Hand-over note: visit to a rescue-equipment supplier

They supply mountain rescue teams and fire services from a catalogue and want a quadcopter reconnaissance drone. The pilot flies by the video picture, finds a missing person by heat or daylight, and sets down a first canister with a radio and dressings. They expect 5,000 a year.

What they need:
- Carry a plain round canister, 50 to 60 mm across and up to 1.5 kg, level under the belly. Take it or release it by radio within 5 s.
- Hold it in manoeuvres up to 2 g, and also if the holder loses power.
- Hover 15 min empty and 8 min with the canister, on 80 % of a pack.
- At most 2.5 kg ready to fly, without the canister.
- Go fully assembled into a 640 × 640 × 300 mm box, with the blades at any angle.
- Thermal camera set by hand from level to 25° up; daylight camera 25° up and down.
- Satellite receiver at least 30 mm above the battery.
- One bent corner mustn't scrap the frame, and one kind of spare must suit all four corners.
- A fused outlet at pack voltage for a lamp, 3 A.
- Flown outdoors in dry weather.

What they already stock, and we must take:
- Ten-inch (254 mm) propellers, and motors of 38 N full thrust with four M3 threads on a 19 mm circle.
- Six-cell packs, 22.2 V and 5.2 Ah, 150 × 46 × 46 mm, with XT90 plugs.
- Thermal camera 21 mm wide, with two M2 threads a side, 12 mm apart. Daylight camera 19 mm wide, with one M2 thread a side.
- Boards on the 30.5 mm square pattern.

We are a metal and plastics parts shop. We can't lay up or cut fibre laminate, and motors, cameras and radios come in as finished units.

## Design

**What the brief asks of the structure**

I start from a budget of 1.9 kg. The pieces as sized add up to about 2.2 kg, of which the legs are 76 g, and wiring brings that to about 2.3 kg, still to be weighed. With the canister it is 3.8 kg.

- Hover thrust per rotor: 2.3 × 9.81 / 4 = 5.6 N empty and 3.8 × 9.81 / 4 = 9.3 N loaded, against 38 N available.
- A loaded pull-up at 2.5 g takes 3.8 × 9.81 × 2.5 = 93 N of the 152 N. Current, not thrust, sets that limit.
- Each arm must take the full 38 N at its end.
- The canister pulls on the belly with 1.5 × 9.81 × 2.5 = 37 N.

**Where things go**

The canister takes the belly and the cameras take the nose, so the pack goes on top.

| Choice | Taken | Alternative | Why it loses |
|---|---|---|---|
| Rotor pattern | 320 across, 292 fore and aft | 292 square | Blades would pass the pack's rear corners by 4 mm; now by 17 mm |
| Pack | on top | between belly and holder | Adds 49 mm to a height of 278 mm: 327 mm, over the box |
| Arms | four separate bars | one plate with its arms | One bent arm scraps the frame, and there is no spare arm |
| Arm material | aluminium 7075 | glass-filled nylon, same section | At about 7 GPa it bends 12 mm under 38 N |
| Holder drive | worm between two fingers | servo directly on the fingers | The canister opens them with an estimated 1.8 to 2.7 N m at 1 g; the servo gives 0.5 N m and needs current to hold |

Neighbouring blade tips clear each other by 320 − 254 = 66 mm across and 38 mm fore and aft.

**Arms that stay stiff without laminate**

The arm is 14 mm wide and 7 mm thick, and free for 212 − 74 = 138 mm beyond the plates. Its stiffness is 3 × 71,700 × 400 / 138³ = 33 N/mm, so 38 N lifts the motor 1.2 mm; the give of the bolted root may make it 1.7 mm. The weakest section is at the root window, which leaves 8.5 mm of width. Without any help from the plates it sees 38 × 170 / 69 = 93 MPa, far below the 500 MPa or so at which 7075-T6 yields.

I estimate bending at 57 to 67 Hz and twisting at 109 to 126 Hz. The rotors hover at 86 to 94 Hz, between the two. With the full canister they turn at about 115 Hz, within the range estimated for the twist. Balanced propellers, which I require, only soften that. It stays open: the arm must be widened until its twist clears 115 Hz, with bending still under 86 Hz.

Two 3 mm plates clamp the arms: a long one below, which is also the body's floor, and a short X-shaped one above. Three M3 screws go through each root. All holes in the arm are plain and run right through, so the same piece turned over fits the other diagonal. The 2 mm top plate stands on eight standoffs. It leaves 35 mm over the floor and 25 mm over the short plate for the electronics.

**A grip that holds without current**

One steel worm of 16 mm pitch diameter meshes with a sector of a 32-tooth wheel, module 1.25, on each finger. The pivots therefore lie (16 + 40) / 2 = 28 mm from the worm.

- Holding: the lead angle is atan(3.93 / 50.3) = 4.5°, which locks at any friction above 0.08.
- Load at 2.5 g: 2.7 × 2.5 / 2 = 3.4 N m a finger, or 3.4 / 0.020 = 170 N on each sector. I estimate 47 MPa in the teeth.
- Thrust: both sectors push the worm down, with 340 N together. A shim ring and E-clip carry that on a shelf in the housing. The worm floats on the servo's spline, so the servo carries none of it.
- Drive: opening under load asks an estimated 0.2 to 0.3 N m of the servo. That is within its peak of 0.5 N m but above its rated 0.17 N m, for a few seconds.
- Time: the fingers swing 44°, which is 44 × 32 / 360 = 3.9 turns, or 3.9 s at 60 rpm.

Steel pins stop the fingers at 28° open, before the sectors leave the mesh. Prongs on the front and rear walls bear on the canister and keep it level if it is gripped at its middle.

**Legs that leave room for the canister**

Without legs the aircraft would rest on its fingers or on the canister, and could tip with its blades turning and cut someone. Four bent strips of 3 mm aluminium hold it level, with or without a canister. They are one piece, which suits all corners. The feet stand about 220 mm apart both ways. With the centre of mass about 145 mm up and 12 mm aft, it tips only beyond atan(100 / 145), about 35°.

- Height: the largest canister hangs 121 mm below the top of the arms, and the feet stand at 122 mm. That makes the aircraft 278 mm high.
- Taking: the finger tips pass 11 mm above the ground, under the middle of either size. A full 50 mm canister must then be drawn up 11 mm to the prongs. That asks an estimated 1.5 to 2.2 N m a finger, or 0.3 to 0.45 N m of the servo, close to its peak of 0.5 N m.
- Friction: those figures hold up to a friction of about 0.13 between finger and canister. The fingers meet it with faces 18° off upright. At 0.2 each must press with 7.4 / (0.316 − 0.2 × 0.949) = 59 N, 59 mm from its pivot. That is 3.5 N m, or 0.7 N m of the servo, which would stall with the canister off the prongs, neither level nor safe to fly. A full 50 mm canister should therefore lie on a batten 11 mm high and at most 30 mm wide, which brings it up to the prongs and passes between the finger tips.
- Fixing: the root screw goes through the leg. The press nut of the lead clamp's screw lies in a second hole and keeps the leg from turning.
- Landing: at 3 g with the canister a foot takes 3.8 × 9.81 × 3 / 4 = 28 N. I estimate 170 MPa beside the second hole, below the 270 MPa or so at which 6061-T6 yields. On two feet it is 340 MPa, and the legs bend.

**Cameras and satellite receiver**

The thermal camera hangs between two cheeks on the front standoffs. The daylight camera sits above it in a bracket on the top plate. Friction under wave washers holds both settings. The satellite receiver stands on a 95 mm mast, about 45 mm above the pack.

**Power and cables**

Four motors at rated torque (0.35 N m each) draw about 87 A. The flight controller limits the total to the XT90's 90 A, and to 120 A for 10 s. Main leads are 10 AWG. Three leads run on top of each arm, under a clamp at the root and then in braid. The lamp outlet and the holder's regulator each have a 5 A fuse. The daylight camera's lead sags under the top plate, which gives it slack for the tilt. The receiver's cable is tied behind the mast.

**Pieces and how they are made**

At 5,000 a year, moulds are worth making for every plastic shape.

| Pieces | Material | Process and what it asks |
|---|---|---|
| Arms | aluminium 7075-T6 | routed from plate; rounded inside corners |
| Bottom, mid and top plates | aluminium 6061-T6 | routed from sheet; pockets from one face only |
| Legs | aluminium 6061-T6 | routed from sheet and bent as T4, then aged to T6; 6 mm inside radius |
| Standoffs | aluminium 6061-T6 | turned, tapped at both ends |
| Worm, holder axles, clamp sleeves | stainless steel 303 | turned; the worm's spline is broached |
| Lead clamps, cheeks, camera and tail brackets | PA6 | moulded; 0.6° draft on the deepest faces |
| Mast, holder housing, fingers | PA6-GF30 | moulded; fingers cored from behind, with straight teeth so that they leave the mould |
| Battery pad | EPDM | die cut |
| Flight controller | FR4 | etched, placed and reflowed by a board maker, as we can't cut fibre laminate |

Motors, propellers, speed controller, cameras, radios, servo and connectors are bought.

**Assembly and service**

1. Press the nuts into the bottom plate, lay on the arms and close them with the mid plate and standoffs. The legs go on from below, under the root screws.
2. Fit motors, leads and clamps, then the radios and the tail bracket.
3. Fit and solder the speed controller, then add the flight controller and its plugs.
4. Slide the cheeks with the thermal camera over the front standoffs. Close the body with the top plate, which already carries mast and daylight camera.
5. Build the holder separately, screw it on from below and plug in its servo under the belly.
6. Fit the pack, then the propellers, and plug the pack in last.

The holder comes off without opening the body. An arm swap takes three screws at the root, one of them partly under the leads, four at the motor and fresh tape. The root screw from below also frees the leg, which can be changed by itself. A motor swap needs a soldering iron, because its leads are soldered.

**Check against the brief**

| Target | Verdict |
|---|---|
| Canister 1.5 kg, 50 to 60 mm, level | to be tested |
| Hold at 2 g | to be tested; reckoned to 2.5 g |
| Hold without power | to be tested under rotor vibration; locks above a friction of 0.08, which has to be measured on the greased worm |
| Take or release in 5 s | 3.9 s at 60 rpm, which drops under load; to be tested under load, also with a full 50 mm canister lying on the ground, where the servo probably stalls, and on the batten. At a friction of 0.2 the ground case is missed, 0.7 N m against 0.5, and needs the batten or a stronger servo |
| Hover 15 and 8 min | to be tested; 4.16 Ah at an estimated 13 A and 28 A gives 19 and 9 min |
| 2.5 kg | not shown yet: about 2.3 kg with the wiring guessed; to be added up from the cables' lengths and weighed |
| Box 640 × 640 × 300 | met: 574 × 546 × 278 mm |
| Camera tilts of 25° | met: 30° in each direction asked |
| Receiver 30 mm above the pack | met: about 45 mm |
| One kind of spare for all corners | met: the arm turns over |
| Lamp outlet, 3 A | met: 5 A fuse |
| Stocked motors, propellers, packs, cameras and boards | met: M3 on a 19 mm circle; 254 mm; 150 × 46 × 46 mm with XT90; 21 and 19 mm wide; 30.5 mm square |
| Dry weather | met; motors and holder are unsealed |

Trade-offs, and what they leave open:
- The centre of mass lies about 12 mm aft of the rotors' middle. Sliding the pack 18 mm forward halves that, but takes longer power and balance leads than drawn.
- The pack has no fuse or cut-off, since one would stop the rotors in flight. The flight controller limits the current and warns. Neither stops a short circuit in the main leads, which need a sleeve over their insulation that isn't in the model yet.
- At 2.5 g, fingers and housing give an estimated 1.2° of the 3.4° that would free the largest canister.
- Seen from the daylight lens, the front blade circles begin 28° to each side, so a wide lens shows blades. Whether the pilot can fly by that picture is a question for the supplier; if not, the lens must take in under 56°.
- The largest canister clears the ground by only 1 mm, and the legs give about as much under its weight. It may touch, but the feet still keep the aircraft from tipping. Longer legs would overload the servo when it draws up a small canister, so both must change together. As drawn, a hard landing falls on the canister and holder, which aren't reckoned for it.
- A full 50 mm canister needs a batten under it to be taken. Flat on the ground, the servo probably can't draw it up to the prongs. Unless the supplier agrees to the batten, which is still to be asked, the servo must give well over 0.7 N m.
- A landing much harder than 3 g bends a leg, as does one at 3 g on two feet. The strip must be widened round its second hole before release.

design.py (build123d, millimetres) builds the pieces and their assembly, and ends with product, the parts list, where each made piece names the folder of its shop programs. Its other words: bodies: what moves as one, the first standing still; joins: how the copies of a body hold; joints: a tree, each at 0 in the pose drawn; stops: copies that meet at the end of a range; couples: gears, screws, belts and cables; cables: drawn only; order: each copy with the way it comes from, and how far; show: about six seconds of the product at work; yearly: how many are made in a year; spec: the ratings, loads, sizes and flows of such a product; drives: what moves each axis; tools: tool points with their payload; balances: it walks, flies, swims or balances. Part 1 of 3:

FILE: design.py
"""Ten-inch camera quadcopter. x is the aircraft's left, y aft; heights count from the top of the arms."""
import math

from build123d import *


DECK = 122  # top of the arms above the floor; the largest load hangs 121 below it
UP = (Align.CENTER, Align.CENTER, Align.MIN)
DOWN = (Align.CENTER, Align.CENTER, Align.MAX)
SIDES = (1, -1)
CORNERS = ((1, -1), (-1, -1), (-1, 1), (1, 1))  # front left, front right, rear right, rear left
M3_CLEAR, M2_CLEAR, PILOT = 3.2, 2.4, 1.7
PRESS_NUT_HOLE, INSERT_D, INSERT_L, WIDE_PILOT = 4.2, 4, 6, 2.3
PLAY, DRAFT = 0.15, 0.6  # on each side of what a moulding slides over; degrees on every face that slides on its mould
LINER_T, LINER_H = 1, 2.5  # moulded lips that keep cables off the top plate's edges

# Frame
ARM_LENGTH, ARM_ANGLE, ARM_START = 212, 41, 7  # the arm's centre line leaves x = 0 at ARM_START
ARM_T, ARM_W, ROOT_WIDE, ROOT_END = 7, 14, 13.5, 74  # the root widens on its outer side, to ROOT_WIDE from the centre line
ROOT_IN, ROOT_OUT = 28, 44  # where the left and right arms butt
PLATE_T, TOP_T, CLEAR_HEIGHT = 3, 2, 35
FLOOR_Z = -ARM_T
BELLY_Z = FLOOR_Z - PLATE_T
ROOF_Z = FLOOR_Z + CLEAR_HEIGHT
TOP_Z = ROOF_Z + TOP_T
BODY_HALF, WAIST_HALF = 23, 28
NOSE_POST, MID_POST, TAIL_POST = (17, -107), (19, 36), (13, 116)
POST_D, POST_WAIST, POST_COLLAR, POST_THREAD = 6, 5, 7, 7.5
CLAMP_AT, CLAMP_SCREW, CLAMP_L, CLAMP_HALF, CLAMP_CROWN, CLAMP_EAR, CLAMP_H = 66, 8.8, 20, 6, 4.2, 1.4, 4.2
LEAD_WAY = (8.6, 2.9, 1.3)  # three motor leads side by side
CLAMP_PEGS, PEG_D, BUSH_D, BUSH_L, BUSH_FLANGE = (5.2, 7.4), 2.1, 5, CLAMP_EAR + 0.1, (6.4, 0.6)
ARM_SCREW = (36, -2)
LEG_T, LEG_W, LEG_HEEL, LEG_EYE, LEG_SLOPE, LEG_BEND, LEG_BEND_AT, LEG_TOE = 3, 14, 6, 6.6, 60, 6, 47.5, (12, 10)  # the eye goes round a press nut; lengths count from the root screw
ROOT_WINDOW_AT, ROOT_WINDOW, POCKET_DEPTH = (50, 2.8), (17, 12, 3.5), 2  # in arm and plates, against the metal's weight
MIDDLE_WINDOW, DECK_WINDOW_W, DECK_WINDOW_R, DECK_WINDOWS = (20, 30, 6), 28, 6, ((-29, 29), (43, 96))
SLEEVE_RUN, SHRINK_END, SLEEVE_W, SLEEVE_H, SLEEVE_WALL = (86, 176), 194, 11.4, 4.4, 0.5
TAPE_AT, TAPE_W, TAPE_T = (88, 172), 19, 0.4
STACK = 30.5  # standard board pattern
STACK_SINK = 1.5

# Motor, a 3115 outrunner that is bought whole
MOTOR_CIRCLE, MOTOR_THREAD, MOTOR_OPENING = 19, 4, 9  # standard 3115 face: four M3 on a 19 circle, 4 deep
FOOT_SPAN, FOOT_D, BASE_T, BASE_HUB_D, TUBE_TOP = 27, 7, 5, 16, 25
BEARING_D, BEARING_Z, JOURNAL_D, SHAFT_END, RETAINER_D = 12, 3, 6, 0.8, 8.6  # bearings and retainer
STATOR_D, STATOR_H, STATOR_Z, SLOTS = 31, 15, 8.2, 12
COIL_END, COIL_R = 2.4, (9.6, 14.2)
BELL_D, RING_BORE, RING_Z, RING_TOP, AIR_GAP, SEAM = 37.5, 35.3, 5.5, 25.5, 0.25, 0.3
RIM_TOP, RIM_BORE, SEAT_Z, SEAT_D, SPOKES, SPOKE_W, WINDOW_R = 28, 32.6, 33, 13, 6, 2.6, (7.6, 16)
COLLAR_D, BELL_Z, SHAFT_TOP, STUD_D, STUD_THREAD = 8, 27, 52.5, 5, 13

# Propeller, 10 x 5, three blades
BLADES, HUB_D, HUB_H, HUB_BORE, HUB_DRAFT, HUB_RIM = 3, 16.4, 10.5, 5.02, 1.2, (17.6, 1.2)
CAMBER, TRAILING_EDGE = 0.035, 0.6
BLADE = [  # radius, leading edge ahead of the blade's axis, its height, chord, thickness, pitch angle
    (7, 3.2, 7.8, 7.4, 3.2, 32), (18, 6.3, 8.8, 14.0, 2.8, 32), (29, 8.6, 9.3, 20.0, 2.5, 30), (40, 9.8, 9.3, 23.0, 2.2, 26), (51, 9.9, 9.0, 23.3, 2.0, 22),
    (62, 9.4, 8.6, 22.3, 1.8, 18.5), (73, 8.6, 8.2, 20.6, 1.6, 16), (84, 7.6, 7.8, 18.5, 1.5, 14), (95, 6.4, 7.4, 16.2, 1.3, 12), (106, 5.0, 7.0, 13.6, 1.2, 11),
    (117, 3.4, 6.6, 10.7, 1.1, 10), (128, 1.6, 6.2, 7.4, 1.0, 9)]
PROP_D, TIP_R, TIP_BACK, ROOT_BLEND = 254, 4.8, 1.9, 0.8
BLADE_ANGLES = (9, 65, 23, 62)

# Boards
BOARD_T, BOARD_HOLE, FC_SIZE, ESC_SIZE = 1.6, 4, 44, 46
NUT_H, LOCK_NUT_H, GROMMET_D, GROMMET_H = 1.5, 4, 6.4, 8
GROMMET_Z = (PLATE_T + NUT_H, PLATE_T + NUT_H + GROMMET_H)
ESC_Z, FC_Z = (z + (GROMMET_H - BOARD_T) / 2 for z in GROMMET_Z)
PHASE_PADS, PHASE_PAD_X, SUPPLY_PAD, SUPPLY_PAD_SIZE, ESC_TAB = (3.2, 6.8, 10.4), 20.5, (11, 26.5), (13.6, 6), (38, 30)  # the supply's pads lie aft of the flight controller
MAIN_D, BRANCH_D = 5.4, 1.3  # 10 and 22 AWG
MAIN_X, BRANCH_X = 10.5, (16.6, 14.6)  # every lead is soldered to the top of its pad
FUSE, FUSE_X, FUSE_Y = (3.6, 11, 3.4), (16.5, 11.5), 58  # accessory plug, servo regulator; on the floor of the bay
SOCKET_DEPTH, SOCKET_H, PLUG_OUT, SOCKET_INSET = 4.25, 2.9, 1.8, 0.8  # JST SH, 1 mm pitch
SOCKETS = {  # on the flight controller: ways, the way that the mouth faces (0 is aft), place along that edge, top (1) or underside (-1)
    "esc": (8, 180, 5.3, 1), "gnss": (6, 180, -6.2, 1), "day": (4, 180, -4.5, -1), "thermal": (4, 180, 4.5, -1),
    "video": (5, 0, 1.2, 1), "receiver": (4, 0, -7.1, 1), "servo": (2, 0, 8.6, 1), "buzzer": (3, 90, -4, 1)}  # the 10 V outlet alone has five ways, the buzzer alone three
CAP_D, CAP_L, CAP_Y = 12.5, 25, 32
VTX_Y, VTX_SIZE, VTX_H, VTX_SPACER = 85, 37, 8, 5
BAY_Y, RECEIVER_X, RECEIVER, REGULATOR = 55.5, -14, (12, 19, 4), (15, 20, 6)
SERVO_PLUG, SERVO_PLUG_IN, SERVO_KEY = (7.9, 2.6, 14), 6.5, 0.8  # standard three-way servo plug, 2.54 pitch
SERVO_SOCKET, SERVO_SOCKET_WAY = (10.4, 5, 8.5), (12.5, 6.5, 1.7)  # the regulator's socket looks down through the bottom plate
BUZZER_AT, BUZZER_D, BUZZER_H = (-11, -62), 12, 9.5

# Cameras
THERMAL_W, THERMAL_PIVOT, THERMAL_SCREWS, THERMAL_TILT = 21, (-122, 19), 12, 12
THERMAL_BACK, THERMAL_FRONT, THERMAL_LENS = 20, 3.5, 11.5  # along its axis from the screws
DAY_W, DAY_PIVOT, DAY_TILT, DAY_BACK, DAY_FRONT, DAY_LENS = 19, (-98, 44), 8, 9, 3.5, 16  # standard 19 micro camera
DAY_SHOULDER, DAY_COVER, CHEEK_BEVEL = 3, 3.5, 1.2
TILT_MOST, CHEEK_T, HEAD_SINK, SLEEVE_D, SLEEVE_BORE, WAVE_T = 30, 3.5, 1.3, 9.4, POST_D + 0.1, 0.5  # the bore is narrowest in its middle
EAR_T, EAR_RIM, EAR_RIM_W, EAR_HALF, EAR_TOP, EAR_SEAT, EAR_HOLE = 1.5, 1, 0.9, 6.3, 5, 5, 2.1  # a thin web with a flange round its edge
BRACKET_SCREW, BRACKET_BOSS, RAIL_X, RAIL_T, RAIL_H, RAIL_RUN = (12, -88.4), (4.4, 5.2), 15.2, 1.1, 2.9, (-101, -79)
BRACKET_FLOOR = DAY_PIVOT[1] - TOP_Z - DAY_BACK * math.sin(math.radians(TILT_MOST)) - DAY_W / 2 * math.cos(math.radians(TILT_MOST))  # the camera's heel meets it at full tilt
DAY_LENS_R = 7.1
DAY_PLUG, DAY_PLUG_Z, DAY_WAY, DAY_WAY_Y = (6, 1.8, 2.9), 4, (10.5, 9.5, 3), -90.6  # its lead leaves at the back

# Mast
MAST_Y, MAST_LEAN, MAST_W, MAST_D, MAST_H = -80, 6, 12, 8, 95
MAST_FOOT, MAST_SCREW, PLATFORM, PLATFORM_T = (27, 9.5, 8.5), 9.6, 33, 3
MAST_WALL, MAST_RIB, MAST_BAYS = 2, 1.3, 6  # a ribbed channel, open aft
TIES_AT, GNSS_CABLE = (46, 71), 2.4
GNSS_WAY, GNSS_WAY_Y, GNSS_NOTCH = (13, 9, 2.5), 7, 10  # in the top plate, behind the mast
FOOT_GROOVE = (8, 3)  # in the foot's front, down to the bar's face: the day camera's lead lies in it, clear of the camera's heel
PATCH, PATCH_T, SHIELD, SHIELD_T, GNSS_BOARD_T = 25, 4.2, 18, 4, 1.2

# Battery
PACK_W, PACK_L, PACK_H, PACK_Y, PACK_R, WRAP_T, PAD_T = 46, 150, 46, 29, 3, 0.5, 3
PACK_Z = TOP_Z + PAD_T
PAD_W, PAD_L, PAD_NOTCH = 40, 146, 3.5
STRAP_Y, STRAP_W, STRAP_T, BUCKLE_Z, BUCKLE_H, BUCKLE_WIRE = (0, 71), 20, 1.3, 60, 9, 1.6
BUCKLE_X = PACK_W / 2 + STRAP_T + 1.5
SEWN_L, STITCH_ROWS, STITCH_PITCH = 16, 4, 2.3

# Tail
INLET_AT, INLET_SLOPE, INLET_BOSS, INLET_PILOT_L = (136, 23), 45, (5, 7), 8
TAIL_HALF, TAIL_WALL, TAIL_KNEE, TAIL_TIP, TAIL_SOLE = 13.4, 2.5, 149, (7.2, 178), ((130, FLOOR_Z), (140, 0), (178, 3))
XT90_W, XT90_H, XT90_BACK, XT90_FRONT, XT90_GRIP, XT90_PINS, XT90_FLANGE, XT90_SCREWS = 21, 10.2, 10, 10, 14, 11, (38, 13, 3), 30  # standard XT90 with a panel flange
BALANCE_PLUG, BALANCE_KEY, KEEPER_AT, KEEPER_WALL, KEEPER_LEAF, KEEPER_BARB = (19.8, 7.6, 4.1), 0.6, (125.5, 27), 1.3, 10, 0.5  # JST XH, 7 ways, parked in the tail bracket
DIPOLE_AT, DIPOLE_L, DIPOLE_D = (144, 6), 160, 2.6
CLIP_X, CLIP_W, CLIP_Z, JAW_T, JAW_GAP, JAW_ROOT, JAW_BARB = 24, 8, (0.5, 14.5), (1.2, 2.2), 1.5, 11.2, 0.3  # a leaf's thickness at its tip and at its root
SMA_AT, ANTENNA_LEAN, ANTENNA_L, SMA_D, SMA_SEAT_T = (170, 9), 14.5, 150, 6.35, 2.5  # SMA, 1/4-36
XT30, XT30_NOSE, XT30_PINS, BOOT_L = (10.2, 5.2, 15), 4, 5, 9  # standard XT30, with heat-shrink over its solder cups
AUX_AT, AUX_YAW, AUX_DROOP, AUX_ROLL = (39.5, 28, 14), -5, 18, -16  # its rear end; it hangs askew on its leads, over the rear left arm's root
LEAD_TIE_Z, LEAD_TIE_YAW = 13, -60  # a cable tie holds its leads to the standoff's waist, so that it can't swing into the propeller or pull on its fuse

# Holder
MODULE, PRESSURE_ANGLE, WHEEL_TEETH, WORM_D, BACKLASH = 1.25, 20, 32, 16, 0.3  # one right-hand worm, greased, between the two fingers' sectors
LEAD = math.pi * MODULE
WORM_TIP, WORM_ROOT, SECTOR_R = WORM_D + 2 * MODULE, WORM_D - 2.5 * MODULE, MODULE * (WHEEL_TEETH / 2 + 1)
GROOVE_FLOOR = LEAD / 2 + BACKLASH - (WORM_D - WORM_ROOT) * math.tan(math.radians(PRESSURE_ANGLE))  # the backlash comes off the steel thread
PIVOT_X, PIVOT_Z = (WORM_D + MODULE * WHEEL_TEETH) / 2, -47
HOLDER_GAP, WALL_T, FLANGE_T, FLANGE_END, END_PLAY, AXLE_D = 15, 2.6, 2.8, (12, 29), 0.2, 6  # the gap as it is at the pivots: it narrows upward by its draft
AXLE_HEAD, AXLE_HEAD_T, AXLE_THREAD, AXLE_PLAY = 8, 1.5, 9.5, 0.02
AXLE_L = HOLDER_GAP + 2 * WALL_T + AXLE_HEAD_T
HOLDER_SCREWS = [(7, -24.5), (-7, -24.5), (7, 24.5), (-7, 24.5)]
FINGER = [(7, 6, 5), (8.5, -39.5, 4), (-2.8, -65, 1.9), (-6.9, -62.4, 1.9), (1, -40, 5), (-1, -18, 9), (-17.5, -11.4), (-8, 6, 2)]
FINGER_W, FINGER_BEVEL, FINGER_SHUT, FINGER_OPEN, FINGER_STOP = 13.8, 1.5, 19, 25, 28
FINGER_BACK = (FINGER_W - HOLDER_GAP) / 2
FINGER_PARTING = FINGER_BACK - FINGER_W + FINGER_BEVEL
FINGER_WALL, FINGER_RIB, FINGER_HUB = 2, 1.6, 10.4  # it is cored from behind
SECTOR_GAPS, SECTOR_END, CHEEK_STEP = 8, 217, 1  # straight teeth, which the mould can form: the worm's lead takes 0.13 of the backlash, and they bear 1.7 off their middle
STRUT_L, STRUT_ANGLE, STRUT_W, RELIEF_H = 26, 128, 12, 1.5  # from the pivot to the steel pin that stops the finger
HORN_R, HORN_SPAN, HORN_ROOT = 30, 12, 3  # the finger's horn meets that pin before its sector leaves the mesh; the stalled servo's 180 N put 12 MPa in its root
TIMING_R, TIMING_D = 10, 2.2  # a pin through wall and finger times it while it goes into mesh
FORK_IN, FORK_OUT, FORK_Z, FORK_STEP = 5, 11, -62, (2, 4)
WORM_Y, WORM_L, WORM_EDGE, WORM_HOLLOW, WORM_SHOULDER = -HOLDER_GAP / 2, 10, 1.2, (10, 8), 12
SHELF_Z, SHELF_W, SHELF_T, SHELF_BOSS, SHELF_BORE, WORM_JOURNAL, WORM_TOP = (6, 15), 14.4, 2.9, 11.6, 8, 7.95, 18  # heights above the pivots; the worm hangs in a shelf between the walls
WASHER_T, CLIP_GROOVE, CLIP_D, CLIP_T = 0.5, 7, 14, 0.9  # DIN 988 shim ring and DIN 6799 clip, which take its thrust
# A round load of 1.5 kg and 50 to 60 across wedges the fingers apart with 1.8 to 2.7 N m a g. The worm's lead angle of 4.5 degrees locks at any
# friction over 0.08 (0.05 with the washer's), so the load stays held without current. The servo shuts the fingers on it, whatever its size, and cuts out.
# At 2.5 g each sector bears 170 N, 47 MPa in its teeth, and the fingers give about 1.2 degrees, of the 3.4 that would free the largest load.
SERVO_L, SERVO_W, SERVO_NEAR, SERVO_H, SERVO_EARS, SERVO_EAR_AT, SERVO_EAR_T = 22.8, 12.2, 6.1, 22.7, 32.3, 4.3, 2.5  # micro-size servo
SERVO_MIDDLE, SERVO_HOLES, SERVO_PLAY, SERVO_GAP, SERVO_WIRE = SERVO_NEAR - SERVO_L / 2, 27.8, 0.3, 0.5, 1.1
SERVO_COLLAR, SERVO_COLLAR_D, SERVO_COVER, SERVO_PILOT_L, WELL_WALL, KEEL_W = 4, 11.6, (6.6, 5.6), 8, 1.4, 4.4
SPLINE_D, SPLINE_ROOT, SPLINE_TEETH, SPLINE_H, SPLINE_PLAY = 4.8, 4.3, 21, 3, 0.02  # standard 21-tooth micro spline
SERVO_Z = PIVOT_Z + WORM_TOP + SERVO_GAP
SERVO_SEAT_Z = SERVO_Z + SERVO_COLLAR + SERVO_EAR_AT


def sin(degrees):
    return math.sin(math.radians(degrees))


def cos(degrees):
    return math.cos(math.radians(degrees))


def tan(degrees):
    return math.tan(math.radians(degrees))


def polar(radius, degrees):
    return radius * cos(degrees), radius * sin(degrees)


def on_arm(along, across=0):
    """A place on the rear left arm, in the frame's x and y."""
    return along * cos(ARM_ANGLE) - across * sin(ARM_ANGLE), ARM_START + along * sin(ARM_ANGLE) + across * cos(ARM_ANGLE)


def four(x, y):
    return [(sx * x, sy * y) for sx, sy in CORNERS]


def pair(x, y):
    return [(x, y), (-x, y)]


def both_sides(half):
    """An outline from its left half."""
    return half + [(-x, *rest) for x, *rest in reversed(half) if x]


def outline(corners):
    """A face through (x, y) or (x, y, corner radius)."""
    points, bends = [Vector(c[0], c[1]) for c in corners], []
    for k, (here, corner) in enumerate(zip(points, corners)):
        back, on = (points[k - 1] - here).normalized(), (points[(k + 1) % len(points)] - here).normalized()
        radius, half = corner[2] if len(corner) > 2 else 0, math.radians(back.get_angle(on)) / 2
        run = radius / math.tan(half)
        bends.append((here + back * run, here + (back + on).normalized() * (radius / math.sin(half) - radius) if radius else here, here + on * run))
    edges = []
    for (start, middle, end), following in zip(bends, bends[1:] + bends[:1]):
        if (end - start).length > 1e-6:
            edges.append(Edge.make_three_point_arc(start, middle, end))
        edges.append(Edge.make_line(end, following[0]))
    face = Face(Wire(edges))
    return face if face.normal_at().Z > 0 else -face


def turned(profile):
    """A half section of (radius, z), ready to revolve about Z."""
    return Plane.XZ * outline(profile)


def oblong(width, length, radius=0, x=0, y=0):
    return outline([(x + u, y + v, radius) for u, v in four(width / 2, length / 2)])


def drafted(plane, face, length, draft=DRAFT):
    """A prism that narrows as it leaves the plane; a negative length runs against the plane's normal."""
    prism = Solid.extrude(face, (0, 0, length))
    return plane * prism.draft(prism.faces().filter_by(Axis.Z, reverse=True), Plane.XY, math.copysign(draft, length))


def disc(radius, x=0, y=0):
    return Pos(x, y) * Face(Wire.make_circle(radius))


def across(x):
    """The side view's plane at x: sketches on it are (y, z)."""
    return Plane.YZ.offset(x)


def athwart(y):
    """The front view's plane at y: sketches on it are (x, z), and extrude forward."""
    return Plane.XZ.offset(-y)


MOTOR_X, MOTOR_Y = on_arm(ARM_LENGTH)
MID_POSTS, END_POSTS = four(*MID_POST), pair(*NOSE_POST) + pair(*TAIL_POST)
CLAMP_SCREWS, ARM_SCREWS = four(*on_arm(CLAMP_AT, CLAMP_SCREW)), four(*on_arm(*ARM_SCREW))
STACK_SCREWS = four(STACK / 2, STACK / 2)
LEG_RUN = [there - here for there, here in zip(on_arm(CLAMP_AT, CLAMP_SCREW), MID_POST)]  # from the root screw to the lead clamp's screw
VTX_SCREWS = [(x, VTX_Y + y) for x, y in STACK_SCREWS]
MOTOR_SCREWS = four(*polar(MOTOR_CIRCLE / 2, 45))
SERVO_SCREWS = [(0, WORM_Y - SERVO_MIDDLE + side * SERVO_HOLES / 2) for side in SIDES]
ROOT_WINDOWS = [Location((x, y), math.copysign(ARM_ANGLE, x * y)) for x, y in four(*on_arm(*ROOT_WINDOW_AT))]
ROOT_CORNER = (ROOT_OUT - ARM_START - ROOT_WIDE * cos(ARM_ANGLE)) / sin(ARM_ANGLE)  # along the arm, where its outer edge meets the root's
WAIST_CORNER = (WAIST_HALF - ARM_W / 2 * sin(ARM_ANGLE)) / cos(ARM_ANGLE)
LOBE = [(*on_arm(WAIST_CORNER, -ARM_W / 2), 8), (*on_arm(ROOT_END, -ARM_W / 2), 2), (*on_arm(ROOT_END, ROOT_WIDE), 3), (*on_arm(ROOT_CORNER, ROOT_WIDE), 4)]
FRONT_LOBE = [(x, -y, r) for x, y, r in reversed(LOBE)]


# ---------------------------------------------------------------- frame
def make_arm():
    """Along X from the root; the four arms are one piece, turned over.

    Solid from root to motor, it rises 1.2 to 1.7 under 38 N. With its motor it bends at 57 to 67 Hz and twists at 109 to 126 Hz,
    on either side of the rotors' 86 to 94 Hz in a hover. With the full payload they run at 115 Hz, near the twist: the propellers must be balanced.
    """
    def from_frame(x, y, radius):
        return x * cos(ARM_ANGLE) + (y - ARM_START) * sin(ARM_ANGLE), (y - ARM_START) * cos(ARM_ANGLE) - x * sin(ARM_ANGLE), radius

    pad = [(ARM_LENGTH + u, v, r) for u, v, r in ((-22, ARM_W / 2, 8), (-13, 14.2, 4), (-5, 14.2, 4), (0, 12.2, 4), (5, 14.2, 4), (12, 14.2, 4), (16, 10.8, 6))]
    root = [(WAIST_CORNER - 2, -ARM_W / 2, 2), from_frame(20, ROOT_IN, 4), from_frame(0.1, ROOT_IN, 1), from_frame(0.1, ROOT_OUT, 1)]
    shoulder = [(ROOT_CORNER, ROOT_WIDE, 4), (ROOT_END - 2, ROOT_WIDE, 2), (ROOT_END + 3, ARM_W / 2, 5)]
    with BuildPart() as arm:
        with BuildSketch():
            add(outline([*root, *shoulder, *pad, (ARM_LENGTH + 33, 0, 4.5), *[(u, -v, r) for u, v, r in reversed(pad)]]))
            add(outline([(ARM_LENGTH + 15, 7.8, 1.7), (ARM_LENGTH + 27.5, 0, 1.7), (ARM_LENGTH + 15, -7.8, 1.7)]), mode=Mode.SUBTRACT)
            with Locations((ARM_LENGTH - 16, 0)):
                RectangleRounded(11, 9, 2.5, mode=Mode.SUBTRACT)  # under the motor's leads
            with Locations(ROOT_WINDOW_AT):
                RectangleRounded(*ROOT_WINDOW, mode=Mode.SUBTRACT)
            add(outline([from_frame(x, y, 2.5) for x, y in ((3, ROOT_IN + 3), (13.5, ROOT_IN + 3), (13.5, ROOT_OUT - 3), (3, ROOT_OUT - 3))]), mode=Mode.SUBTRACT)
        extrude(amount=ARM_T / 2, both=True)
        with Locations((ARM_LENGTH, 0)):
            Hole(MOTOR_OPENING / 2)
            with Locations(*MOTOR_SCREWS):
                Hole(M3_CLEAR / 2)
        with Locations(from_frame(*MID_POST, 0), (CLAMP_AT, CLAMP_SCREW, 0), (*ARM_SCREW, 0)):
            Hole(M3_CLEAR / 2)
    return arm.part


def make_leg():
    """A bent strip, along X from the root screw that holds it. The press nut of the lead clamp's screw lies in its eye and keeps it from turning."""
    drop, back, inside, outside = DECK + BELLY_Z, LEG_T * tan(LEG_SLOPE / 2), LEG_BEND, LEG_BEND + LEG_T
    ankle = LEG_BEND_AT + (drop - LEG_T) / tan(LEG_SLOPE)
    toe = ankle + LEG_TOE[0]
    half = [(-LEG_HEEL, LEG_W / 2, 5), (LEG_BEND_AT, LEG_W / 2, 0), (toe, LEG_TOE[1] / 2, 3)]
    with BuildPart() as leg:
        with BuildSketch(Plane.XZ):
            add(outline([(-LEG_HEEL, 0), (LEG_BEND_AT, 0, outside), (ankle, LEG_T - drop, inside), (toe, LEG_T - drop),
                         (toe, -drop), (ankle - back, -drop, outside), (LEG_BEND_AT - back, -LEG_T, inside), (-LEG_HEEL, -LEG_T)]))
        extrude(amount=LEG_W, both=True)
        with BuildSketch():
            add(outline(half + [(x, -y, r) for x, y, r in reversed(half)]))
        extrude(amount=drop + 1, both=True, mode=Mode.INTERSECT)
        Hole(M3_CLEAR / 2)
        with Locations((math.hypot(*LEG_RUN), 0)):
            Hole(LEG_EYE / 2)
    return leg.part


def make_mid_plate():
    pegs = [place for side in SIDES for place in four(*on_arm(CLAMP_AT + side * CLAMP_PEGS[0], CLAMP_PEGS[1]))]
    with BuildPart() as plate:
        with BuildSketch():
            add(outline(both_sides(FRONT_LOBE + LOBE)))
            RectangleRounded(*MIDDLE_WINDOW, mode=Mode.SUBTRACT)
        extrude(amount=PLATE_T)
        with BuildSketch():  # pockets in the underside
            with Locations(*ROOT_WINDOWS):
                RectangleRounded(*ROOT_WINDOW)
            with Locations((0, MID_POST[1] - 4), (0, 4 - MID_POST[1])):
                RectangleRounded(22, 15, 3.5)
        extrude(amount=POCKET_DEPTH, mode=Mode.SUBTRACT)
        with Locations(*MID_POSTS, *CLAMP_SCREWS, *ARM_SCREWS, *STACK_SCREWS):
            Hole(M3_CLEAR / 2)
        with Locations(*STACK_SCREWS):
            Cylinder(3, STACK_SINK, align=UP, mode=Mode.SUBTRACT)
        with Locations(*pegs):
            Hole(PEG_D / 2 + PLAY)
    return plate.part


def make_bottom_plate():
    nose = [(0, -115, 20), (11, -120, 3), (BODY_HALF, -110, 4)]
    tail = [(21, 104, 20), (17, 132, 4), (0, 129, 20)]
    with BuildPart() as plate:
        with BuildSketch():
            add(outline(both_sides(nose + FRONT_LOBE + LOBE + tail)))
            with Locations((0, VTX_Y + 2)):
                RectangleRounded(22, 38, 6, mode=Mode.SUBTRACT)  # air for the transmitter
            with Locations((0, TAIL_POST[1] + 1)):
                RectangleRounded(15, 15, 4, mode=Mode.SUBTRACT)
            with Locations(*ROOT_WINDOWS):
                RectangleRounded(*ROOT_WINDOW, mode=Mode.SUBTRACT)
            RectangleRounded(*MIDDLE_WINDOW, mode=Mode.SUBTRACT)
            with Locations((0, BAY_Y)):
                RectangleRounded(*SERVO_SOCKET_WAY, mode=Mode.SUBTRACT)
        extrude(amount=PLATE_T)
        with BuildSketch():  # pockets under the nose
            with Locations(*pair(10, -74)):
                RectangleRounded(18, 54, 3.5)
        extrude(amount=POCKET_DEPTH, mode=Mode.SUBTRACT)
        with Locations(*MID_POSTS, *END_POSTS, *VTX_SCREWS):
            Hole(M3_CLEAR / 2)
        with Locations(*CLAMP_SCREWS, *ARM_SCREWS, *HOLDER_SCREWS):
            Hole(PRESS_NUT_HOLE / 2)
        with Locations(*STACK_SCREWS):
            Hole(2.5)  # a key reaches the stack screws
    return plate.part


def deck_windows():
    with BuildSketch() as windows:
        for front, back in DECK_WINDOWS:
            with Locations((0, (front + back) / 2)):
                RectangleRounded(DECK_WINDOW_W, back - front, DECK_WINDOW_R)
    return windows.sketch


def make_top_plate():
    half = [(0, -104, 9), (9, -114, 2.5), (19, -114, 3), (BODY_HALF, -109, 3), (BODY_HALF, -70, 1.5), (20.5, -66, 1.7), (20.5, -50, 4), (BODY_HALF, -43, 4),
            (BODY_HALF, 98, 6), (17, 121, 4)]
    with BuildPart() as plate:
        with BuildSketch():
            add(outline(both_sides(half)))
            with Locations((0, DAY_WAY_Y)):
                RectangleRounded(*DAY_WAY, mode=Mode.SUBTRACT)
            with Locations((0, MAST_Y + GNSS_WAY_Y)):
                RectangleRounded(*GNSS_WAY, mode=Mode.SUBTRACT)
            add(deck_windows(), mode=Mode.SUBTRACT)
        extrude(amount=TOP_T)
        with Locations(*MID_POSTS, *END_POSTS, *pair(MAST_SCREW, MAST_Y)):
            Hole(M3_CLEAR / 2)
        with Locations(*pair(*BRACKET_SCREW)):
            Hole(M2_CLEAR / 2)
    return plate.part


def standoff(length):
    r, waist, edge = POST_D / 2, POST_WAIST / 2, 0.3
    with BuildPart() as post:
        revolve(turned([(0, 0), (r - edge, 0), (r, edge), (r, POST_COLLAR), (waist, POST_COLLAR + 1.5), (waist, length - POST_COLLAR - 1.5), (r, length - POST_COLLAR),
                        (r, length - edge), (r - edge, length), (0, length)]), Axis.Z)
        with Locations((0, 0, length), Location((0, 0, 0), (180, 0, 0))):
            Hole(1.5, POST_THREAD)  # M3
            Hole(1.25, POST_THREAD + 1.5)
    return post.part


def make_long_standoff():
    return standoff(CLEAR_HEIGHT)


def make_short_standoff():
    return standoff(ROOF_Z - PLATE_T)


def lead_way():
    width, height, radius = LEAD_WAY
    return Solid.extrude(across(-CLAMP_L) * oblong(width, 2 * height, radius), (2 * CLAMP_L, 0, 0))


def make_lead_clamp():
    """A low hood with sloping flanks and ends, which goes on over the leads. Two pegs locate it, and the arm's screw is tightened through a steel sleeve in its ear."""
    end = CLAMP_L / 2
    with BuildPart() as clamp:
        with BuildSketch(Plane.YZ):
            add(outline(both_sides([(CLAMP_HALF, 0), (CLAMP_HALF - 0.1, 1), (CLAMP_CROWN, CLAMP_H, 1.2)])))
        extrude(amount=end, both=True)
        with BuildSketch(Plane.XZ):
            add(outline(both_sides([(end, 0), (end - 0.1, 0.8), (end - 2.5, CLAMP_H - 0.5), (end - 6, CLAMP_H + 0.1)])))
        extrude(amount=CLAMP_HALF + 1, both=True, mode=Mode.INTERSECT)
        add(drafted(Plane.XY, outline(both_sides([(end - 1.5, CLAMP_HALF - 1), (0, CLAMP_SCREW + 7.2, 4.2)])), CLAMP_EAR, 5))
        add(lead_way(), mode=Mode.SUBTRACT)
        with Locations(*pair(*CLAMP_PEGS)):
            Cylinder(PEG_D / 2, 2, align=DOWN)
        chamfer(clamp.edges().group_by(Axis.Z)[0], 0.3)
        with Locations((0, CLAMP_SCREW)):
            Hole(BUSH_D / 2 + PLAY)
        with Locations((0, CLAMP_SCREW, CLAMP_EAR)):
            Cylinder(BUSH_FLANGE[0] / 2 + PLAY, CLAMP_H, align=UP, mode=Mode.SUBTRACT)
    return clamp.part


def make_clamp_sleeve():
    r, (flange, thickness) = BUSH_D / 2, BUSH_FLANGE
    with BuildPart() as sleeve:
        revolve(turned([(0, 0), (r - 0.15, 0), (r, 0.15), (r, BUSH_L), (flange / 2, BUSH_L), (flange / 2, BUSH_L + thickness), (0, BUSH_L + thickness)]), Axis.Z)
        Hole(M3_CLEAR / 2)
    return sleeve.part


def sleeve_section():
    with BuildSketch() as section:
        with Locations((0, SLEEVE_H / 2)):
            SlotOverall(SLEEVE_W, SLEEVE_H)
            SlotOverall(SLEEVE_W - 2 * SLEEVE_WALL, SLEEVE_H - 2 * SLEEVE_WALL, mode=Mode.SUBTRACT)
    return section.sketch


def make_lead_shrink():
    """It covers the leads from under the outer tape to under the bell."""
    with BuildPart() as shrink:
        extrude(across(SLEEVE_RUN[1]) * sleeve_section(), SHRINK_END - SLEEVE_RUN[1])
    return shrink.part


def make_braid():
    with BuildPart() as braid:
        with BuildSketch(across(SLEEVE_RUN[0])):
            add(sleeve_section())
            with Locations((0, SLEEVE_H + 0.2)):
                with GridLocations(1.5, 1, 5, 1):
                    Circle(0.4, mode=Mode.SUBTRACT)  # ribs of the weave
        extrude(amount=SLEEVE_RUN[1] - SLEEVE_RUN[0])
    return braid.part


def make_tape():
    with BuildPart() as tape:
        with BuildSketch(Plane.YZ):
            for more, mode in ((TAPE_T, Mode.ADD), (0, Mode.SUBTRACT)):
                add(outline(both_sides([(ARM_W / 2 + more, -ARM_T - more, more), (ARM_W / 2 + more, 0.5, 1 + more), (SLEEVE_W / 2 - 0.2 + more, SLEEVE_H + more, 2 + more)])), mode=mode)
        extrude(amount=TAPE_W / 2, both=True)
    return tape.part


# ---------------------------------------------------------------- motor
def base_outline():
    with BuildSketch() as star:
        Circle(BASE_HUB_D / 2 + 1)
        for angle in (45, -45):
            SlotCenterToCenter(FOOT_SPAN, FOOT_D, rotation=angle)
        fillet([v for v in star.vertices() if Vector(v).length < BASE_HUB_D / 2 + 1.5 and abs(v.X * v.Y) > 1], 2.2)
    return star.sketch


def make_motor_base():
    """The motor's fixed part: four feet, the bearings' tube and the stator's core."""
    with BuildPart() as base:
        extrude(base_outline(), BASE_T)
        Cylinder(BASE_HUB_D / 2, TUBE_TOP, align=UP)
        with BuildSketch(Plane.XY.offset(STATOR_Z)):
            Circle(STATOR_D / 2)
            Circle(STATOR_D / 2 - 1, mode=Mode.SUBTRACT)
            with PolarLocations(STATOR_D / 2, SLOTS, 180 / SLOTS):
                Rectangle(4, 1.6, mode=Mode.SUBTRACT)
            with PolarLocations(STATOR_D / 4 + 2, SLOTS):
                Rectangle(STATOR_D / 2 - 5, 2.2)
            Circle(COIL_R[0] - 0.2)
        extrude(amount=STATOR_H)
        Cylinder(BEARING_D / 2, BEARING_Z, align=UP, mode=Mode.SUBTRACT)
        Hole(JOURNAL_D / 2 + 0.02)
        with Locations(*MOTOR_SCREWS):
            Cylinder(1.5, MOTOR_THREAD, align=UP, mode=Mode.SUBTRACT)  # M3
            Cylinder(1.25, BASE_T, align=UP, mode=Mode.SUBTRACT)
    return base.part


def ring(outside, bore, height):
    with BuildPart() as part:
        Cylinder(outside / 2, height, align=UP)
        Hole(bore / 2)
    return part.part


def make_windings():
    with BuildPart() as coils:
        for k in range(SLOTS):
            for radius, width in zip(COIL_R, (4.6, 5.4)):
                with BuildSketch(Plane((*polar(radius - 0.1 * (radius > 10), k * 360 / SLOTS), STATOR_H / 2), (0, 0, 1), (*polar(1, k * 360 / SLOTS), 0))):
                    RectangleRounded(STATOR_H + 2 * COIL_END, width, 2)
            loft()
        with Locations((0, 0, -COIL_END)):
            add(ring(2 * COIL_R[0] + 2.4, 2 * COIL_R[0] - 0.8, 1.2))  # the links between the coils
        with PolarLocations(STATOR_D / 4 + 4, SLOTS):
            Box(STATOR_D / 2 - 8, 2.2, STATOR_H, align=UP, mode=Mode.SUBTRACT)
    return coils.part


def bell_window():
    with BuildSketch() as window:
        Circle(WINDOW_R[1])
        apex = SPOKE_W / 2 / sin(180 / SPOKES)
        Polygon((apex, 0), *[(apex + BELL_D * cos(180 / SPOKES), side * BELL_D * sin(180 / SPOKES)) for side in (-1, 1)], align=None, mode=Mode.INTERSECT)
        Circle(WINDOW_R[0], mode=Mode.SUBTRACT)
        fillet(window.vertices(), 1.3)
    return window.sketch


def make_bell():
    """The motor's turning part: spoked bell, steel ring with its magnets, and shaft."""
    r, bore, magnets, journal, stud, under = BELL_D / 2, RING_BORE / 2, STATOR_D / 2 + AIR_GAP, JOURNAL_D / 2, STUD_D / 2, BEARING_Z - 0.05
    shaft_end = [(COLLAR_D / 2, BELL_Z), (COLLAR_D / 2, TUBE_TOP + 0.05), (journal, TUBE_TOP + 0.05), (journal, under), (RETAINER_D / 2, under), (RETAINER_D / 2, SHAFT_END, 0.4), (0, SHAFT_END)]
    top = [(0, SHAFT_TOP), (stud - 0.6, SHAFT_TOP), (stud, SHAFT_TOP - 0.6), (stud, SEAT_Z), (SEAT_D / 2, SEAT_Z), (SEAT_D / 2 + 0.8, SEAT_Z - 1.2), (r - 1.6, RIM_TOP + 0.4), (r, RIM_TOP - 0.6)]
    skirt = [(r, RING_TOP + SEAM), (r - SEAM, RING_TOP), (r, RING_TOP - SEAM), (r, RING_Z + 0.3), (r - 0.3, RING_Z), (bore, RING_Z), (bore, STATOR_Z), (magnets, STATOR_Z),
             (magnets, STATOR_Z + STATOR_H), (RIM_BORE / 2, STATOR_Z + STATOR_H), (RIM_BORE / 2, BELL_Z)]
    with BuildPart() as bell:
        revolve(turned(top + skirt + shaft_end), Axis.Z)
        with BuildSketch(Plane.XY.offset(BELL_Z)):
            with PolarLocations(0, SPOKES):
                add(bell_window())
        extrude(amount=SEAT_Z - BELL_Z, mode=Mode.SUBTRACT)
    return bell.part


# ---------------------------------------------------------------- propeller
def mean_line(row, share, hand):
    """The point of a blade's camber line at that share of the chord; hand is 1 for an anticlockwise propeller."""
    radius, lead, height, chord, _, angle = row
    return Vector(radius, hand * (lead - share * chord * cos(angle)), height - share * chord * sin(angle) + 4 * CAMBER * chord * share * (1 - share))


def aerofoil(row, hand):
    thickness, angle = row[4:]
    shares = (0.015, 0.06, 0.15, 0.3, 0.5, 0.75, 1)
    rise = [Vector(0, -hand * sin(angle), cos(angle)) * (1.3 * thickness * math.sqrt(s) * (1 - s) + TRAILING_EDGE / 2 * s) for s in shares]
    upper, lower = ([mean_line(row, s, hand) + h * side for s, h in zip(shares, rise)] for side in SIDES)
    marks = [-math.sqrt(s) for s in reversed(shares)] + [0] + [math.sqrt(s) for s in shares]
    return Wire([Edge.make_spline([*reversed(upper), mean_line(row, 0, hand), *lower], parameters=marks), Edge.make_line(lower[-1], upper[-1])])


def propeller(hand):
    with BuildPart() as blade:
        add(Solid.make_loft([aerofoil(row, hand) for row in BLADE]))
        with BuildSketch():
            with Locations((PROP_D / 2 - TIP_R, -hand * TIP_BACK)):
                Rectangle(3 * TIP_R, 4 * TIP_R, align=(Align.MIN, Align.CENTER))
                Circle(TIP_R, mode=Mode.SUBTRACT)  # rounds the tip
        extrude(amount=2 * HUB_H, mode=Mode.SUBTRACT)
    with BuildPart() as prop:
        Cone(HUB_D / 2, HUB_D / 2 - HUB_H * sin(HUB_DRAFT), HUB_H, align=UP)
        with PolarLocations(0, BLADES):
            add(blade.part)
        fillet(prop.faces().filter_by(GeomType.CONE).edges().filter_by(GeomType.BSPLINE), ROOT_BLEND)
        revolve(turned([(0, HUB_H - HUB_RIM[1]), (HUB_RIM[0] / 2, HUB_H - HUB_RIM[1]), (HUB_RIM[0] / 2, HUB_H, 0.5), (0, HUB_H)]), Axis.Z)
        Cone(HUB_BORE / 2 + HUB_H * sin(HUB_DRAFT / 2), HUB_BORE / 2, HUB_H, align=UP, mode=Mode.SUBTRACT)  # on the M5 shaft
        with BuildSketch():
            with PolarLocations(5.3, 2 * BLADES, 30):
                SlotOverall(3.6, 1.8, rotation=90)  # the hub is cored from below
        extrude(amount=HUB_H - 2.5, taper=HUB_DRAFT / 2, mode=Mode.SUBTRACT)
    return prop.part


def make_propeller_ccw():
    return propeller(1)


def make_propeller_cw():
    return propeller(-1)


def make_propeller_nut():
    with BuildPart() as nut:
        with BuildSketch():
            RegularPolygon(4, 6, major_radius=False)
        extrude(amount=5.2)
        revolve(turned([(0, 0), (6.2, 0), (6.2, 0.9), (3.9, 2), (3.9, 5.8), (3.6, 6.1), (3.9, 6.4), (3.9, 7.6, 0.6), (0, 7.6)]), Axis.Z)  # the groove crimps its nylon ring
        Hole(STUD_D / 2)
    return nut.part


# ---------------------------------------------------------------- boards and units inside the body
def make_flight_controller():
    with BuildPart() as board:
        with BuildSketch():
            RectangleRounded(FC_SIZE, FC_SIZE, 4)
        extrude(amount=BOARD_T)
        with Locations(*STACK_SCREWS):
            Hole(BOARD_HOLE / 2)
    return board.part


def make_speed_controller():
    with BuildPart() as board:
        with BuildSketch():
            RectangleRounded(ESC_SIZE, ESC_SIZE, 4)
            with Locations((0, ESC_TAB[1] / 2)):
                RectangleRounded(*ESC_TAB, 1.5)
        extrude(amount=BOARD_T)
        with Locations(*STACK_SCREWS):
            Hole(BOARD_HOLE / 2)
        with Locations((0, 0, BOARD_T), Location((0, 0, 0), (180, 0, 0))):
            with Locations(*[p for x, y in ((14.5, 2.9), (14.5, 8.5), (8, 8.5)) for p in four(x, y)]):
                Box(6, 5, 1, align=UP)  # 24 transistors
            with GridLocations(2.6, 4.2, 3, 5):
                Box(1.6, 3.2, 1.4, align=UP)  # ceramic capacitors
        with Locations(*[(x, y, BOARD_T) for pad in PHASE_PADS for x, y in four(PHASE_PAD_X, pad)]):
            Box(4.4, 3, 0.1, align=UP)  # solder pads
        with Locations(*[(x, y, BOARD_T / 2) for x, y in pair(*SUPPLY_PAD)]):
            Box(*SUPPLY_PAD_SIZE, BOARD_T + 0.2)  # on both faces
    return board.part


def socket(ways):
    """Side-entry socket; its mouth lies at the origin and faces +Y."""
    with BuildPart() as body:
        Box(ways + 2, SOCKET_DEPTH, SOCKET_H, align=(Align.CENTER, Align.MAX, Align.MIN))
        with Locations((0, 0, SOCKET_H / 2)):
            Box(ways + 0.8, 6.4, 1.7, mode=Mode.SUBTRACT)
            with Locations((0, 0, -0.9)):
                Box(1, 6.4, 0.5, mode=Mode.SUBTRACT)  # keyway
    return body.part


def plug(ways):
    with BuildPart() as body:
        with Locations((0, (PLUG_OUT - 3.2) / 2, SOCKET_H / 2)):
            Box(ways + 0.84, PLUG_OUT + 3.2, 1.7)  # grips the socket's sides
            with Locations((0, 0, -0.9)):
                Box(0.9, PLUG_OUT + 3.2, 0.4)  # key
        with Locations((0, PLUG_OUT - 0.5, SOCKET_H / 2)):
            Box(ways + 2.6, 1, 2.2)
    return body.part


def make_grommet():
    r, neck, low = GROMMET_D / 2, BOARD_HOLE / 2, (GROMMET_H - BOARD_T) / 2
    with BuildPart() as grommet:
        revolve(turned([(1.5, 0), (r, 0, 0.8), (r, low), (neck, low), (neck, low + BOARD_T), (r, low + BOARD_T), (r, GROMMET_H, 0.8), (1.5, GROMMET_H)]), Axis.Z)
    return grommet.part


def make_capacitor():
    """Lies along Y from its lead end."""
    r = CAP_D / 2
    with BuildPart() as can:
        revolve(outline([(0, 0), (r, 0, 0.8), (r, 2), (r - 0.5, 2.8), (r, 3.6), (r, CAP_L, 0.8), (0, CAP_L)]), Axis.Y)
    return can.part


def make_fuse():
    """Lies along Y, with a lead at each end."""
    with BuildPart() as fuse:
        Box(*FUSE, align=UP)
        fillet(fuse.edges().filter_by(Axis.Y), 1)  # in heat-shrink
    return fuse.part


def servo_plug_section(more=0):
    """Two cut corners key it."""
    width, thickness = SERVO_PLUG[0] / 2 + more, SERVO_PLUG[1] / 2
    return outline(both_sides([(width, -thickness), (width, thickness - SERVO_KEY), (width - SERVO_KEY, thickness)]))


def make_servo_regulator():
    with BuildPart() as unit:
        Box(*REGULATOR, align=UP)
        fillet(unit.edges().filter_by(Axis.Y), 1.2)  # in heat-shrink
        Box(*SERVO_SOCKET, align=DOWN)  # shrouded socket for the servo's plug
        extrude(Pos(0, 0, -SERVO_SOCKET[2]) * servo_plug_section(), SERVO_PLUG_IN, mode=Mode.SUBTRACT)
    return unit.part


def make_servo_plug():
    with BuildPart() as body:
        extrude(servo_plug_section(0.02), -SERVO_PLUG[2])  # grips the socket's sides
    return body.part


def make_video_transmitter():
    with BuildPart() as unit:
        with BuildSketch():
            RectangleRounded(VTX_SIZE, VTX_SIZE, 3)
        extrude(amount=VTX_H)
        with Locations((0, 0, VTX_H)):
            with GridLocations(3, 1, 8, 1):
                Box(1.6, VTX_SIZE, 3, align=DOWN, mode=Mode.SUBTRACT)  # fins
        with Locations((0, -VTX_SIZE / 2, 2.5)):
            Box(6, 3, 2.9)  # supply and video socket
        with Locations(Location((0, VTX_SIZE / 2, 2.5), (90, 0, 0))):
            Cylinder(1.8, 6)  # MMCX
        with Locations(*STACK_SCREWS):
            Hole(1.5)
    return unit.part


def make_spacer():
    return ring(6, M3_CLEAR, VTX_SPACER)


def make_receiver():
    with BuildPart() as unit:
        Box(*RECEIVER, align=UP)
        fillet(unit.edges().filter_by(Axis.Y), 1.2)  # in heat-shrink
    return unit.part


def make_buzzer():
    with BuildPart() as unit:
        Cylinder(BUZZER_D / 2, BUZZER_H, align=UP)
        with Locations((0, 0, BUZZER_H)):
            Hole(1, 2)
    return unit.part

# ---------------------------------------------------------------- cameras: they look along -Y, with the tilt axis on X
THERMAL_AXIS = -THERMAL_SCREWS / 2


def make_thermal_camera():
    r = THERMAL_W / 2
    with BuildPart() as camera:
        with BuildSketch(athwart(THERMAL_BACK)):
            with Locations((0, THERMAL_AXIS)):
                RectangleRounded(THERMAL_W, THERMAL_W, 1.5)
        extrude(amount=THERMAL_BACK + THERMAL_FRONT)
        with Locations(*[(0, y, THERMAL_AXIS + r) for y in (4, 7, 10)]):
            Box(THERMAL_W, 0.6, 0.8, mode=Mode.SUBTRACT)  # seams between its boards' frames
        barrel = [(0, 0), (r - 1.5, 0), (r - 1.5, -THERMAL_FRONT - 2), (r - 0.2, -THERMAL_FRONT - 3), (r - 0.2, -THERMAL_LENS, 0.4), (r - 1.2, -THERMAL_LENS), (r - 1.2, 0.5 - THERMAL_LENS),
                  (6.2, 0.5 - THERMAL_LENS), (3.8, 2.7 - THERMAL_LENS), (4.3, 3.1 - THERMAL_LENS), (4.3, 3.5 - THERMAL_LENS), (0, 3.5 - THERMAL_LENS)]
        revolve(Pos(0, 0, THERMAL_AXIS) * outline(barrel), Axis((0, 0, THERMAL_AXIS), (0, 1, 0)))
        with BuildSketch(athwart(1.2 - THERMAL_LENS)):
            with Locations((0, THERMAL_AXIS)):
                with PolarLocations(7.8, 4):
                    Rectangle(2.8, 0.7)  # key slots of the lens ring
        extrude(amount=1, mode=Mode.SUBTRACT)
        with Locations(*[Location((side * r, 0, z), (0, side * 90, 0)) for side in SIDES for z in (0, -THERMAL_SCREWS)]):
            Hole(1, 4.5)
    return camera.part


def lens(diameter, crown):
    with BuildPart() as glass:
        with BuildSketch():
            with BuildLine():
                Polyline((0, -0.4 - crown), (0, 0), (diameter / 2, 0), (diameter / 2, -0.4))
                TangentArc((0, -0.4 - crown), (diameter / 2, -0.4), tangent=(1, 0))
            make_face()
        revolve(axis=Axis.Y)
    return glass.part


def make_thermal_lens():
    return lens(8.6, 1)


def make_day_camera():
    r = DAY_W / 2
    section = outline(both_sides([(r, -r, 2), (r, r - DAY_SHOULDER, 1), (r - DAY_SHOULDER, r, 1)]))
    with BuildPart() as camera:
        extrude(athwart(DAY_BACK) * section, DAY_BACK + DAY_FRONT)
        with BuildSketch(athwart(DAY_BACK - DAY_COVER)):  # seam of the rear cover
            add(section)
            offset(amount=-0.4, mode=Mode.SUBTRACT)
        extrude(amount=0.4, mode=Mode.SUBTRACT)
        with BuildSketch(athwart(DAY_BACK)):  # the cover's two screw lugs
            with Locations(*pair(r - DAY_SHOULDER - 1.5, r)):
                Circle(1.6)
        extrude(amount=DAY_COVER - 0.5)
        revolve(outline([(0, 0), (8.6, 0), (8.6, -DAY_FRONT), (7.2, -DAY_FRONT - 3), (6, -DAY_FRONT - 3), (6, 4.5 - DAY_LENS), (DAY_LENS_R, 4 - DAY_LENS), (DAY_LENS_R, -DAY_LENS, 0.5), (6, -DAY_LENS),
                         (6, 1 - DAY_LENS), (0, 1 - DAY_LENS)]), Axis.Y)  # M12 lens
        with BuildSketch(athwart(-DAY_FRONT - 3)):
            Circle(7.8)
            with PolarLocations(7.9, 18):
                Circle(0.6, mode=Mode.SUBTRACT)  # knurled lock ring
        extrude(amount=2.4)
        with Locations((0, DAY_BACK + DAY_PLUG[1] / 2, DAY_PLUG_Z)):
            Box(*DAY_PLUG)
        with Locations(*[Location((side * DAY_W / 2, 0, 0), (0, side * 90, 0)) for side in SIDES]):
            Hole(1, 4.5)
    return camera.part


def make_day_lens():
    return lens(11.8, 0.5)


def cheek_hollow():
    """It cores out the corner between plate and sleeve, from the camera's side"""
    return drafted(across(THERMAL_W / 2), oblong(2.6, CLEAR_HEIGHT - 4, 1.2, NOSE_POST[1] - 4.6, FLOOR_Z + CLEAR_HEIGHT / 2), 2.4, 10)


def post_bore(x, y):
    """Two pins form it, one from each end."""
    return [drafted(Plane.XY.offset(z), disc(SLEEVE_BORE / 2 + CLEAR_HEIGHT / 2 * tan(DRAFT), x, y), way * CLEAR_HEIGHT / 2) for z, way in ((FLOOR_Z, 1), (ROOF_Z, -1))]


def nose_cheek(side):
    inner, (post_x, post_y), (pivot_y, pivot_z) = THERMAL_W / 2, NOSE_POST, THERMAL_PIVOT
    swing = [(pivot_y - THERMAL_SCREWS * sin(a), pivot_z - THERMAL_SCREWS * cos(a)) for a in (0, TILT_MOST / 2, TILT_MOST)]
    with BuildPart() as cheek:
        with BuildSketch(across(inner)):
            add(outline([(post_y + 1, FLOOR_Z), (post_y + 1, ROOF_Z), (-114, ROOF_Z), (-117, 24.5, 2), (-127, 24.5, 2), (-133, 20, 2), (-133, 2, 2), (-127, -3, 2), (-118, FLOOR_Z)]))
        extrude(amount=CHEEK_T)
        chamfer(cheek.faces().sort_by(Axis.X)[-1].edges().filter_by(lambda edge: edge.center().Y < -115), CHEEK_BEVEL)
        with BuildSketch(Plane.XY.offset(FLOOR_Z)):
            with Locations(NOSE_POST):
                Circle(SLEEVE_D / 2)
            Polygon((inner, post_y + 1), (inner, -114), (inner + CHEEK_T, -114), (post_x + 3, post_y - 3.5), (post_x - 2, post_y + 3.6), align=None)
        extrude(amount=CLEAR_HEIGHT)
        add([*post_bore(*NOSE_POST), cheek_hollow()], mode=Mode.SUBTRACT)
        for x, head in ((inner, M2_CLEAR), (inner + CHEEK_T - HEAD_SINK, 5.2)):
            with BuildSketch(across(x)):
                with Locations(THERMAL_PIVOT):
                    Circle(head / 2)
                SlotArc(Edge.make_three_point_arc(*swing), head)
            extrude(amount=CHEEK_T, mode=Mode.SUBTRACT)
        if side < 0:
            mirror(about=Plane.YZ, mode=Mode.REPLACE)
    return cheek.part


def make_left_cheek():
    return nose_cheek(1)


def make_right_cheek():
    return nose_cheek(-1)


def liner(way, y):
    """The outside and the inside of a lip that lines that cable way."""
    return [oblong(way[0] - 2 * inset, way[1] - 2 * inset, way[2] - inset, y=y) for inset in (PLAY, PLAY + LINER_T)]


def ear_outline(inset=0, foot=TOP_Z):
    (y, z), half = DAY_PIVOT, EAR_HALF - inset
    return outline([(y - half - 0.4, foot, inset), (y + half + 0.8, foot, inset), (y + half - 0.4, z + EAR_TOP - inset, half - 0.8), (y - half + 0.2, z + EAR_TOP - inset, half - 0.8)])


def ear_recess():
    return ear_outline(EAR_RIM_W, TOP_Z + RAIL_H + 0.3)


def make_camera_bracket():
    """Two thin flanged ears on a flat foot, with a low rib along each side. Tilted fully down, the lens meets the foot's front edge."""
    inner, (pivot_y, pivot_z), deck, (boss_d, boss_h) = DAY_W / 2, DAY_PIVOT, TOP_Z + BRACKET_FLOOR, BRACKET_BOSS
    front, back = pivot_y - ((pivot_z - deck) * cos(TILT_MOST) - DAY_LENS_R) / sin(TILT_MOST), MAST_Y + MAST_D / 2 - MAST_FOOT[1] - 0.3
    outer, lean, sole = inner + EAR_T + EAR_RIM, (pivot_z + EAR_TOP - TOP_Z) * tan(DRAFT), Plane.XY.offset(TOP_Z)
    outside, inside = liner(DAY_WAY, DAY_WAY_Y)
    with BuildPart() as bracket:
        extrude(across(inner - 1) * ear_outline(), EAR_T + EAR_RIM + 2)
        with BuildSketch(Plane.XZ):
            add(outline([(inner, TOP_Z), (outer + lean / 2, TOP_Z), (outer - lean / 2, pivot_z + EAR_TOP + 0.1), (inner + lean, pivot_z + EAR_TOP + 0.1)]))
        extrude(amount=-2 * pivot_y, mode=Mode.INTERSECT)
        extrude(across(inner) * disc(EAR_SEAT / 2, *DAY_PIVOT), EAR_T / 2)  # a flat seat, which the camera is clamped on
        extrude(across(inner + EAR_T) * ear_recess(), 2 * EAR_RIM, mode=Mode.SUBTRACT)
        with Locations(Location((inner, pivot_y, pivot_z), (0, 90, 0))):
            Cylinder(EAR_HOLE / 2, 3 * EAR_T, mode=Mode.SUBTRACT)  # the screw is the camera's trunnion
        with BuildSketch(across(RAIL_X)):
            add(outline([(RAIL_RUN[0], TOP_Z), (RAIL_RUN[1], TOP_Z), (RAIL_RUN[1] - 0.5, TOP_Z + RAIL_H, 0.8), (RAIL_RUN[0] + 2, TOP_Z + RAIL_H, 0.8)]))
        extrude(amount=-RAIL_T)
        add(drafted(sole, disc(boss_d / 2, *BRACKET_SCREW), boss_h, 1))
        extrude(sole * outline([(0, front), (outer + 0.5, front, 1), (RAIL_X, RAIL_RUN[0]), (RAIL_X, back), (0, back)]), BRACKET_FLOOR)
        with Locations((*BRACKET_SCREW, TOP_Z)):
            Cylinder(PILOT / 2, boss_h, align=UP, mode=Mode.SUBTRACT)
        mirror(about=Plane.YZ)
        extrude(sole * outside, -LINER_H)
        extrude(sole * inside, BRACKET_FLOOR, mode=Mode.SUBTRACT)  # the camera's lead
        extrude(sole * inside, -LINER_H, mode=Mode.SUBTRACT)
    return bracket.part


# ---------------------------------------------------------------- mast
LEAN = Rot(-MAST_LEAN, 0, 0)
GNSS_CABLE_Y, GNSS_SOCKET_Y = (MAST_D + GNSS_CABLE) / 2, (SHIELD + PATCH) / 4
MAST_BACK = Plane(LEAN * Pos(0, MAST_D / 2, 0) * Rot(90, 0, 0))  # the bar's open back: sketches on it are (x, height along the bar), and extrude forward
LINER_TOP = Plane(Pos(0, MAST_D / 2, 1.6) * Rot(-1, 0, 0))


def mast_bays():
    """The hollows between the channel's ribs, which lie level"""
    low, high, depth = MAST_WALL + 1, MAST_H - PLATFORM_T - 0.5, MAST_D - MAST_WALL
    pitch = (high - low + MAST_RIB) / MAST_BAYS
    with BuildPart() as bays:
        for k in range(MAST_BAYS):
            for deep in (0, depth):
                with BuildSketch(MAST_BACK.offset(deep)):
                    with Locations((0, low + (k + 0.5) * pitch - MAST_RIB / 2 - deep * tan(MAST_LEAN))):
                        RectangleRounded(MAST_W - 2 * MAST_WALL - 2 * deep * tan(1), pitch - MAST_RIB - 2 * deep * tan(1), 1)
            loft()
    return bays.part
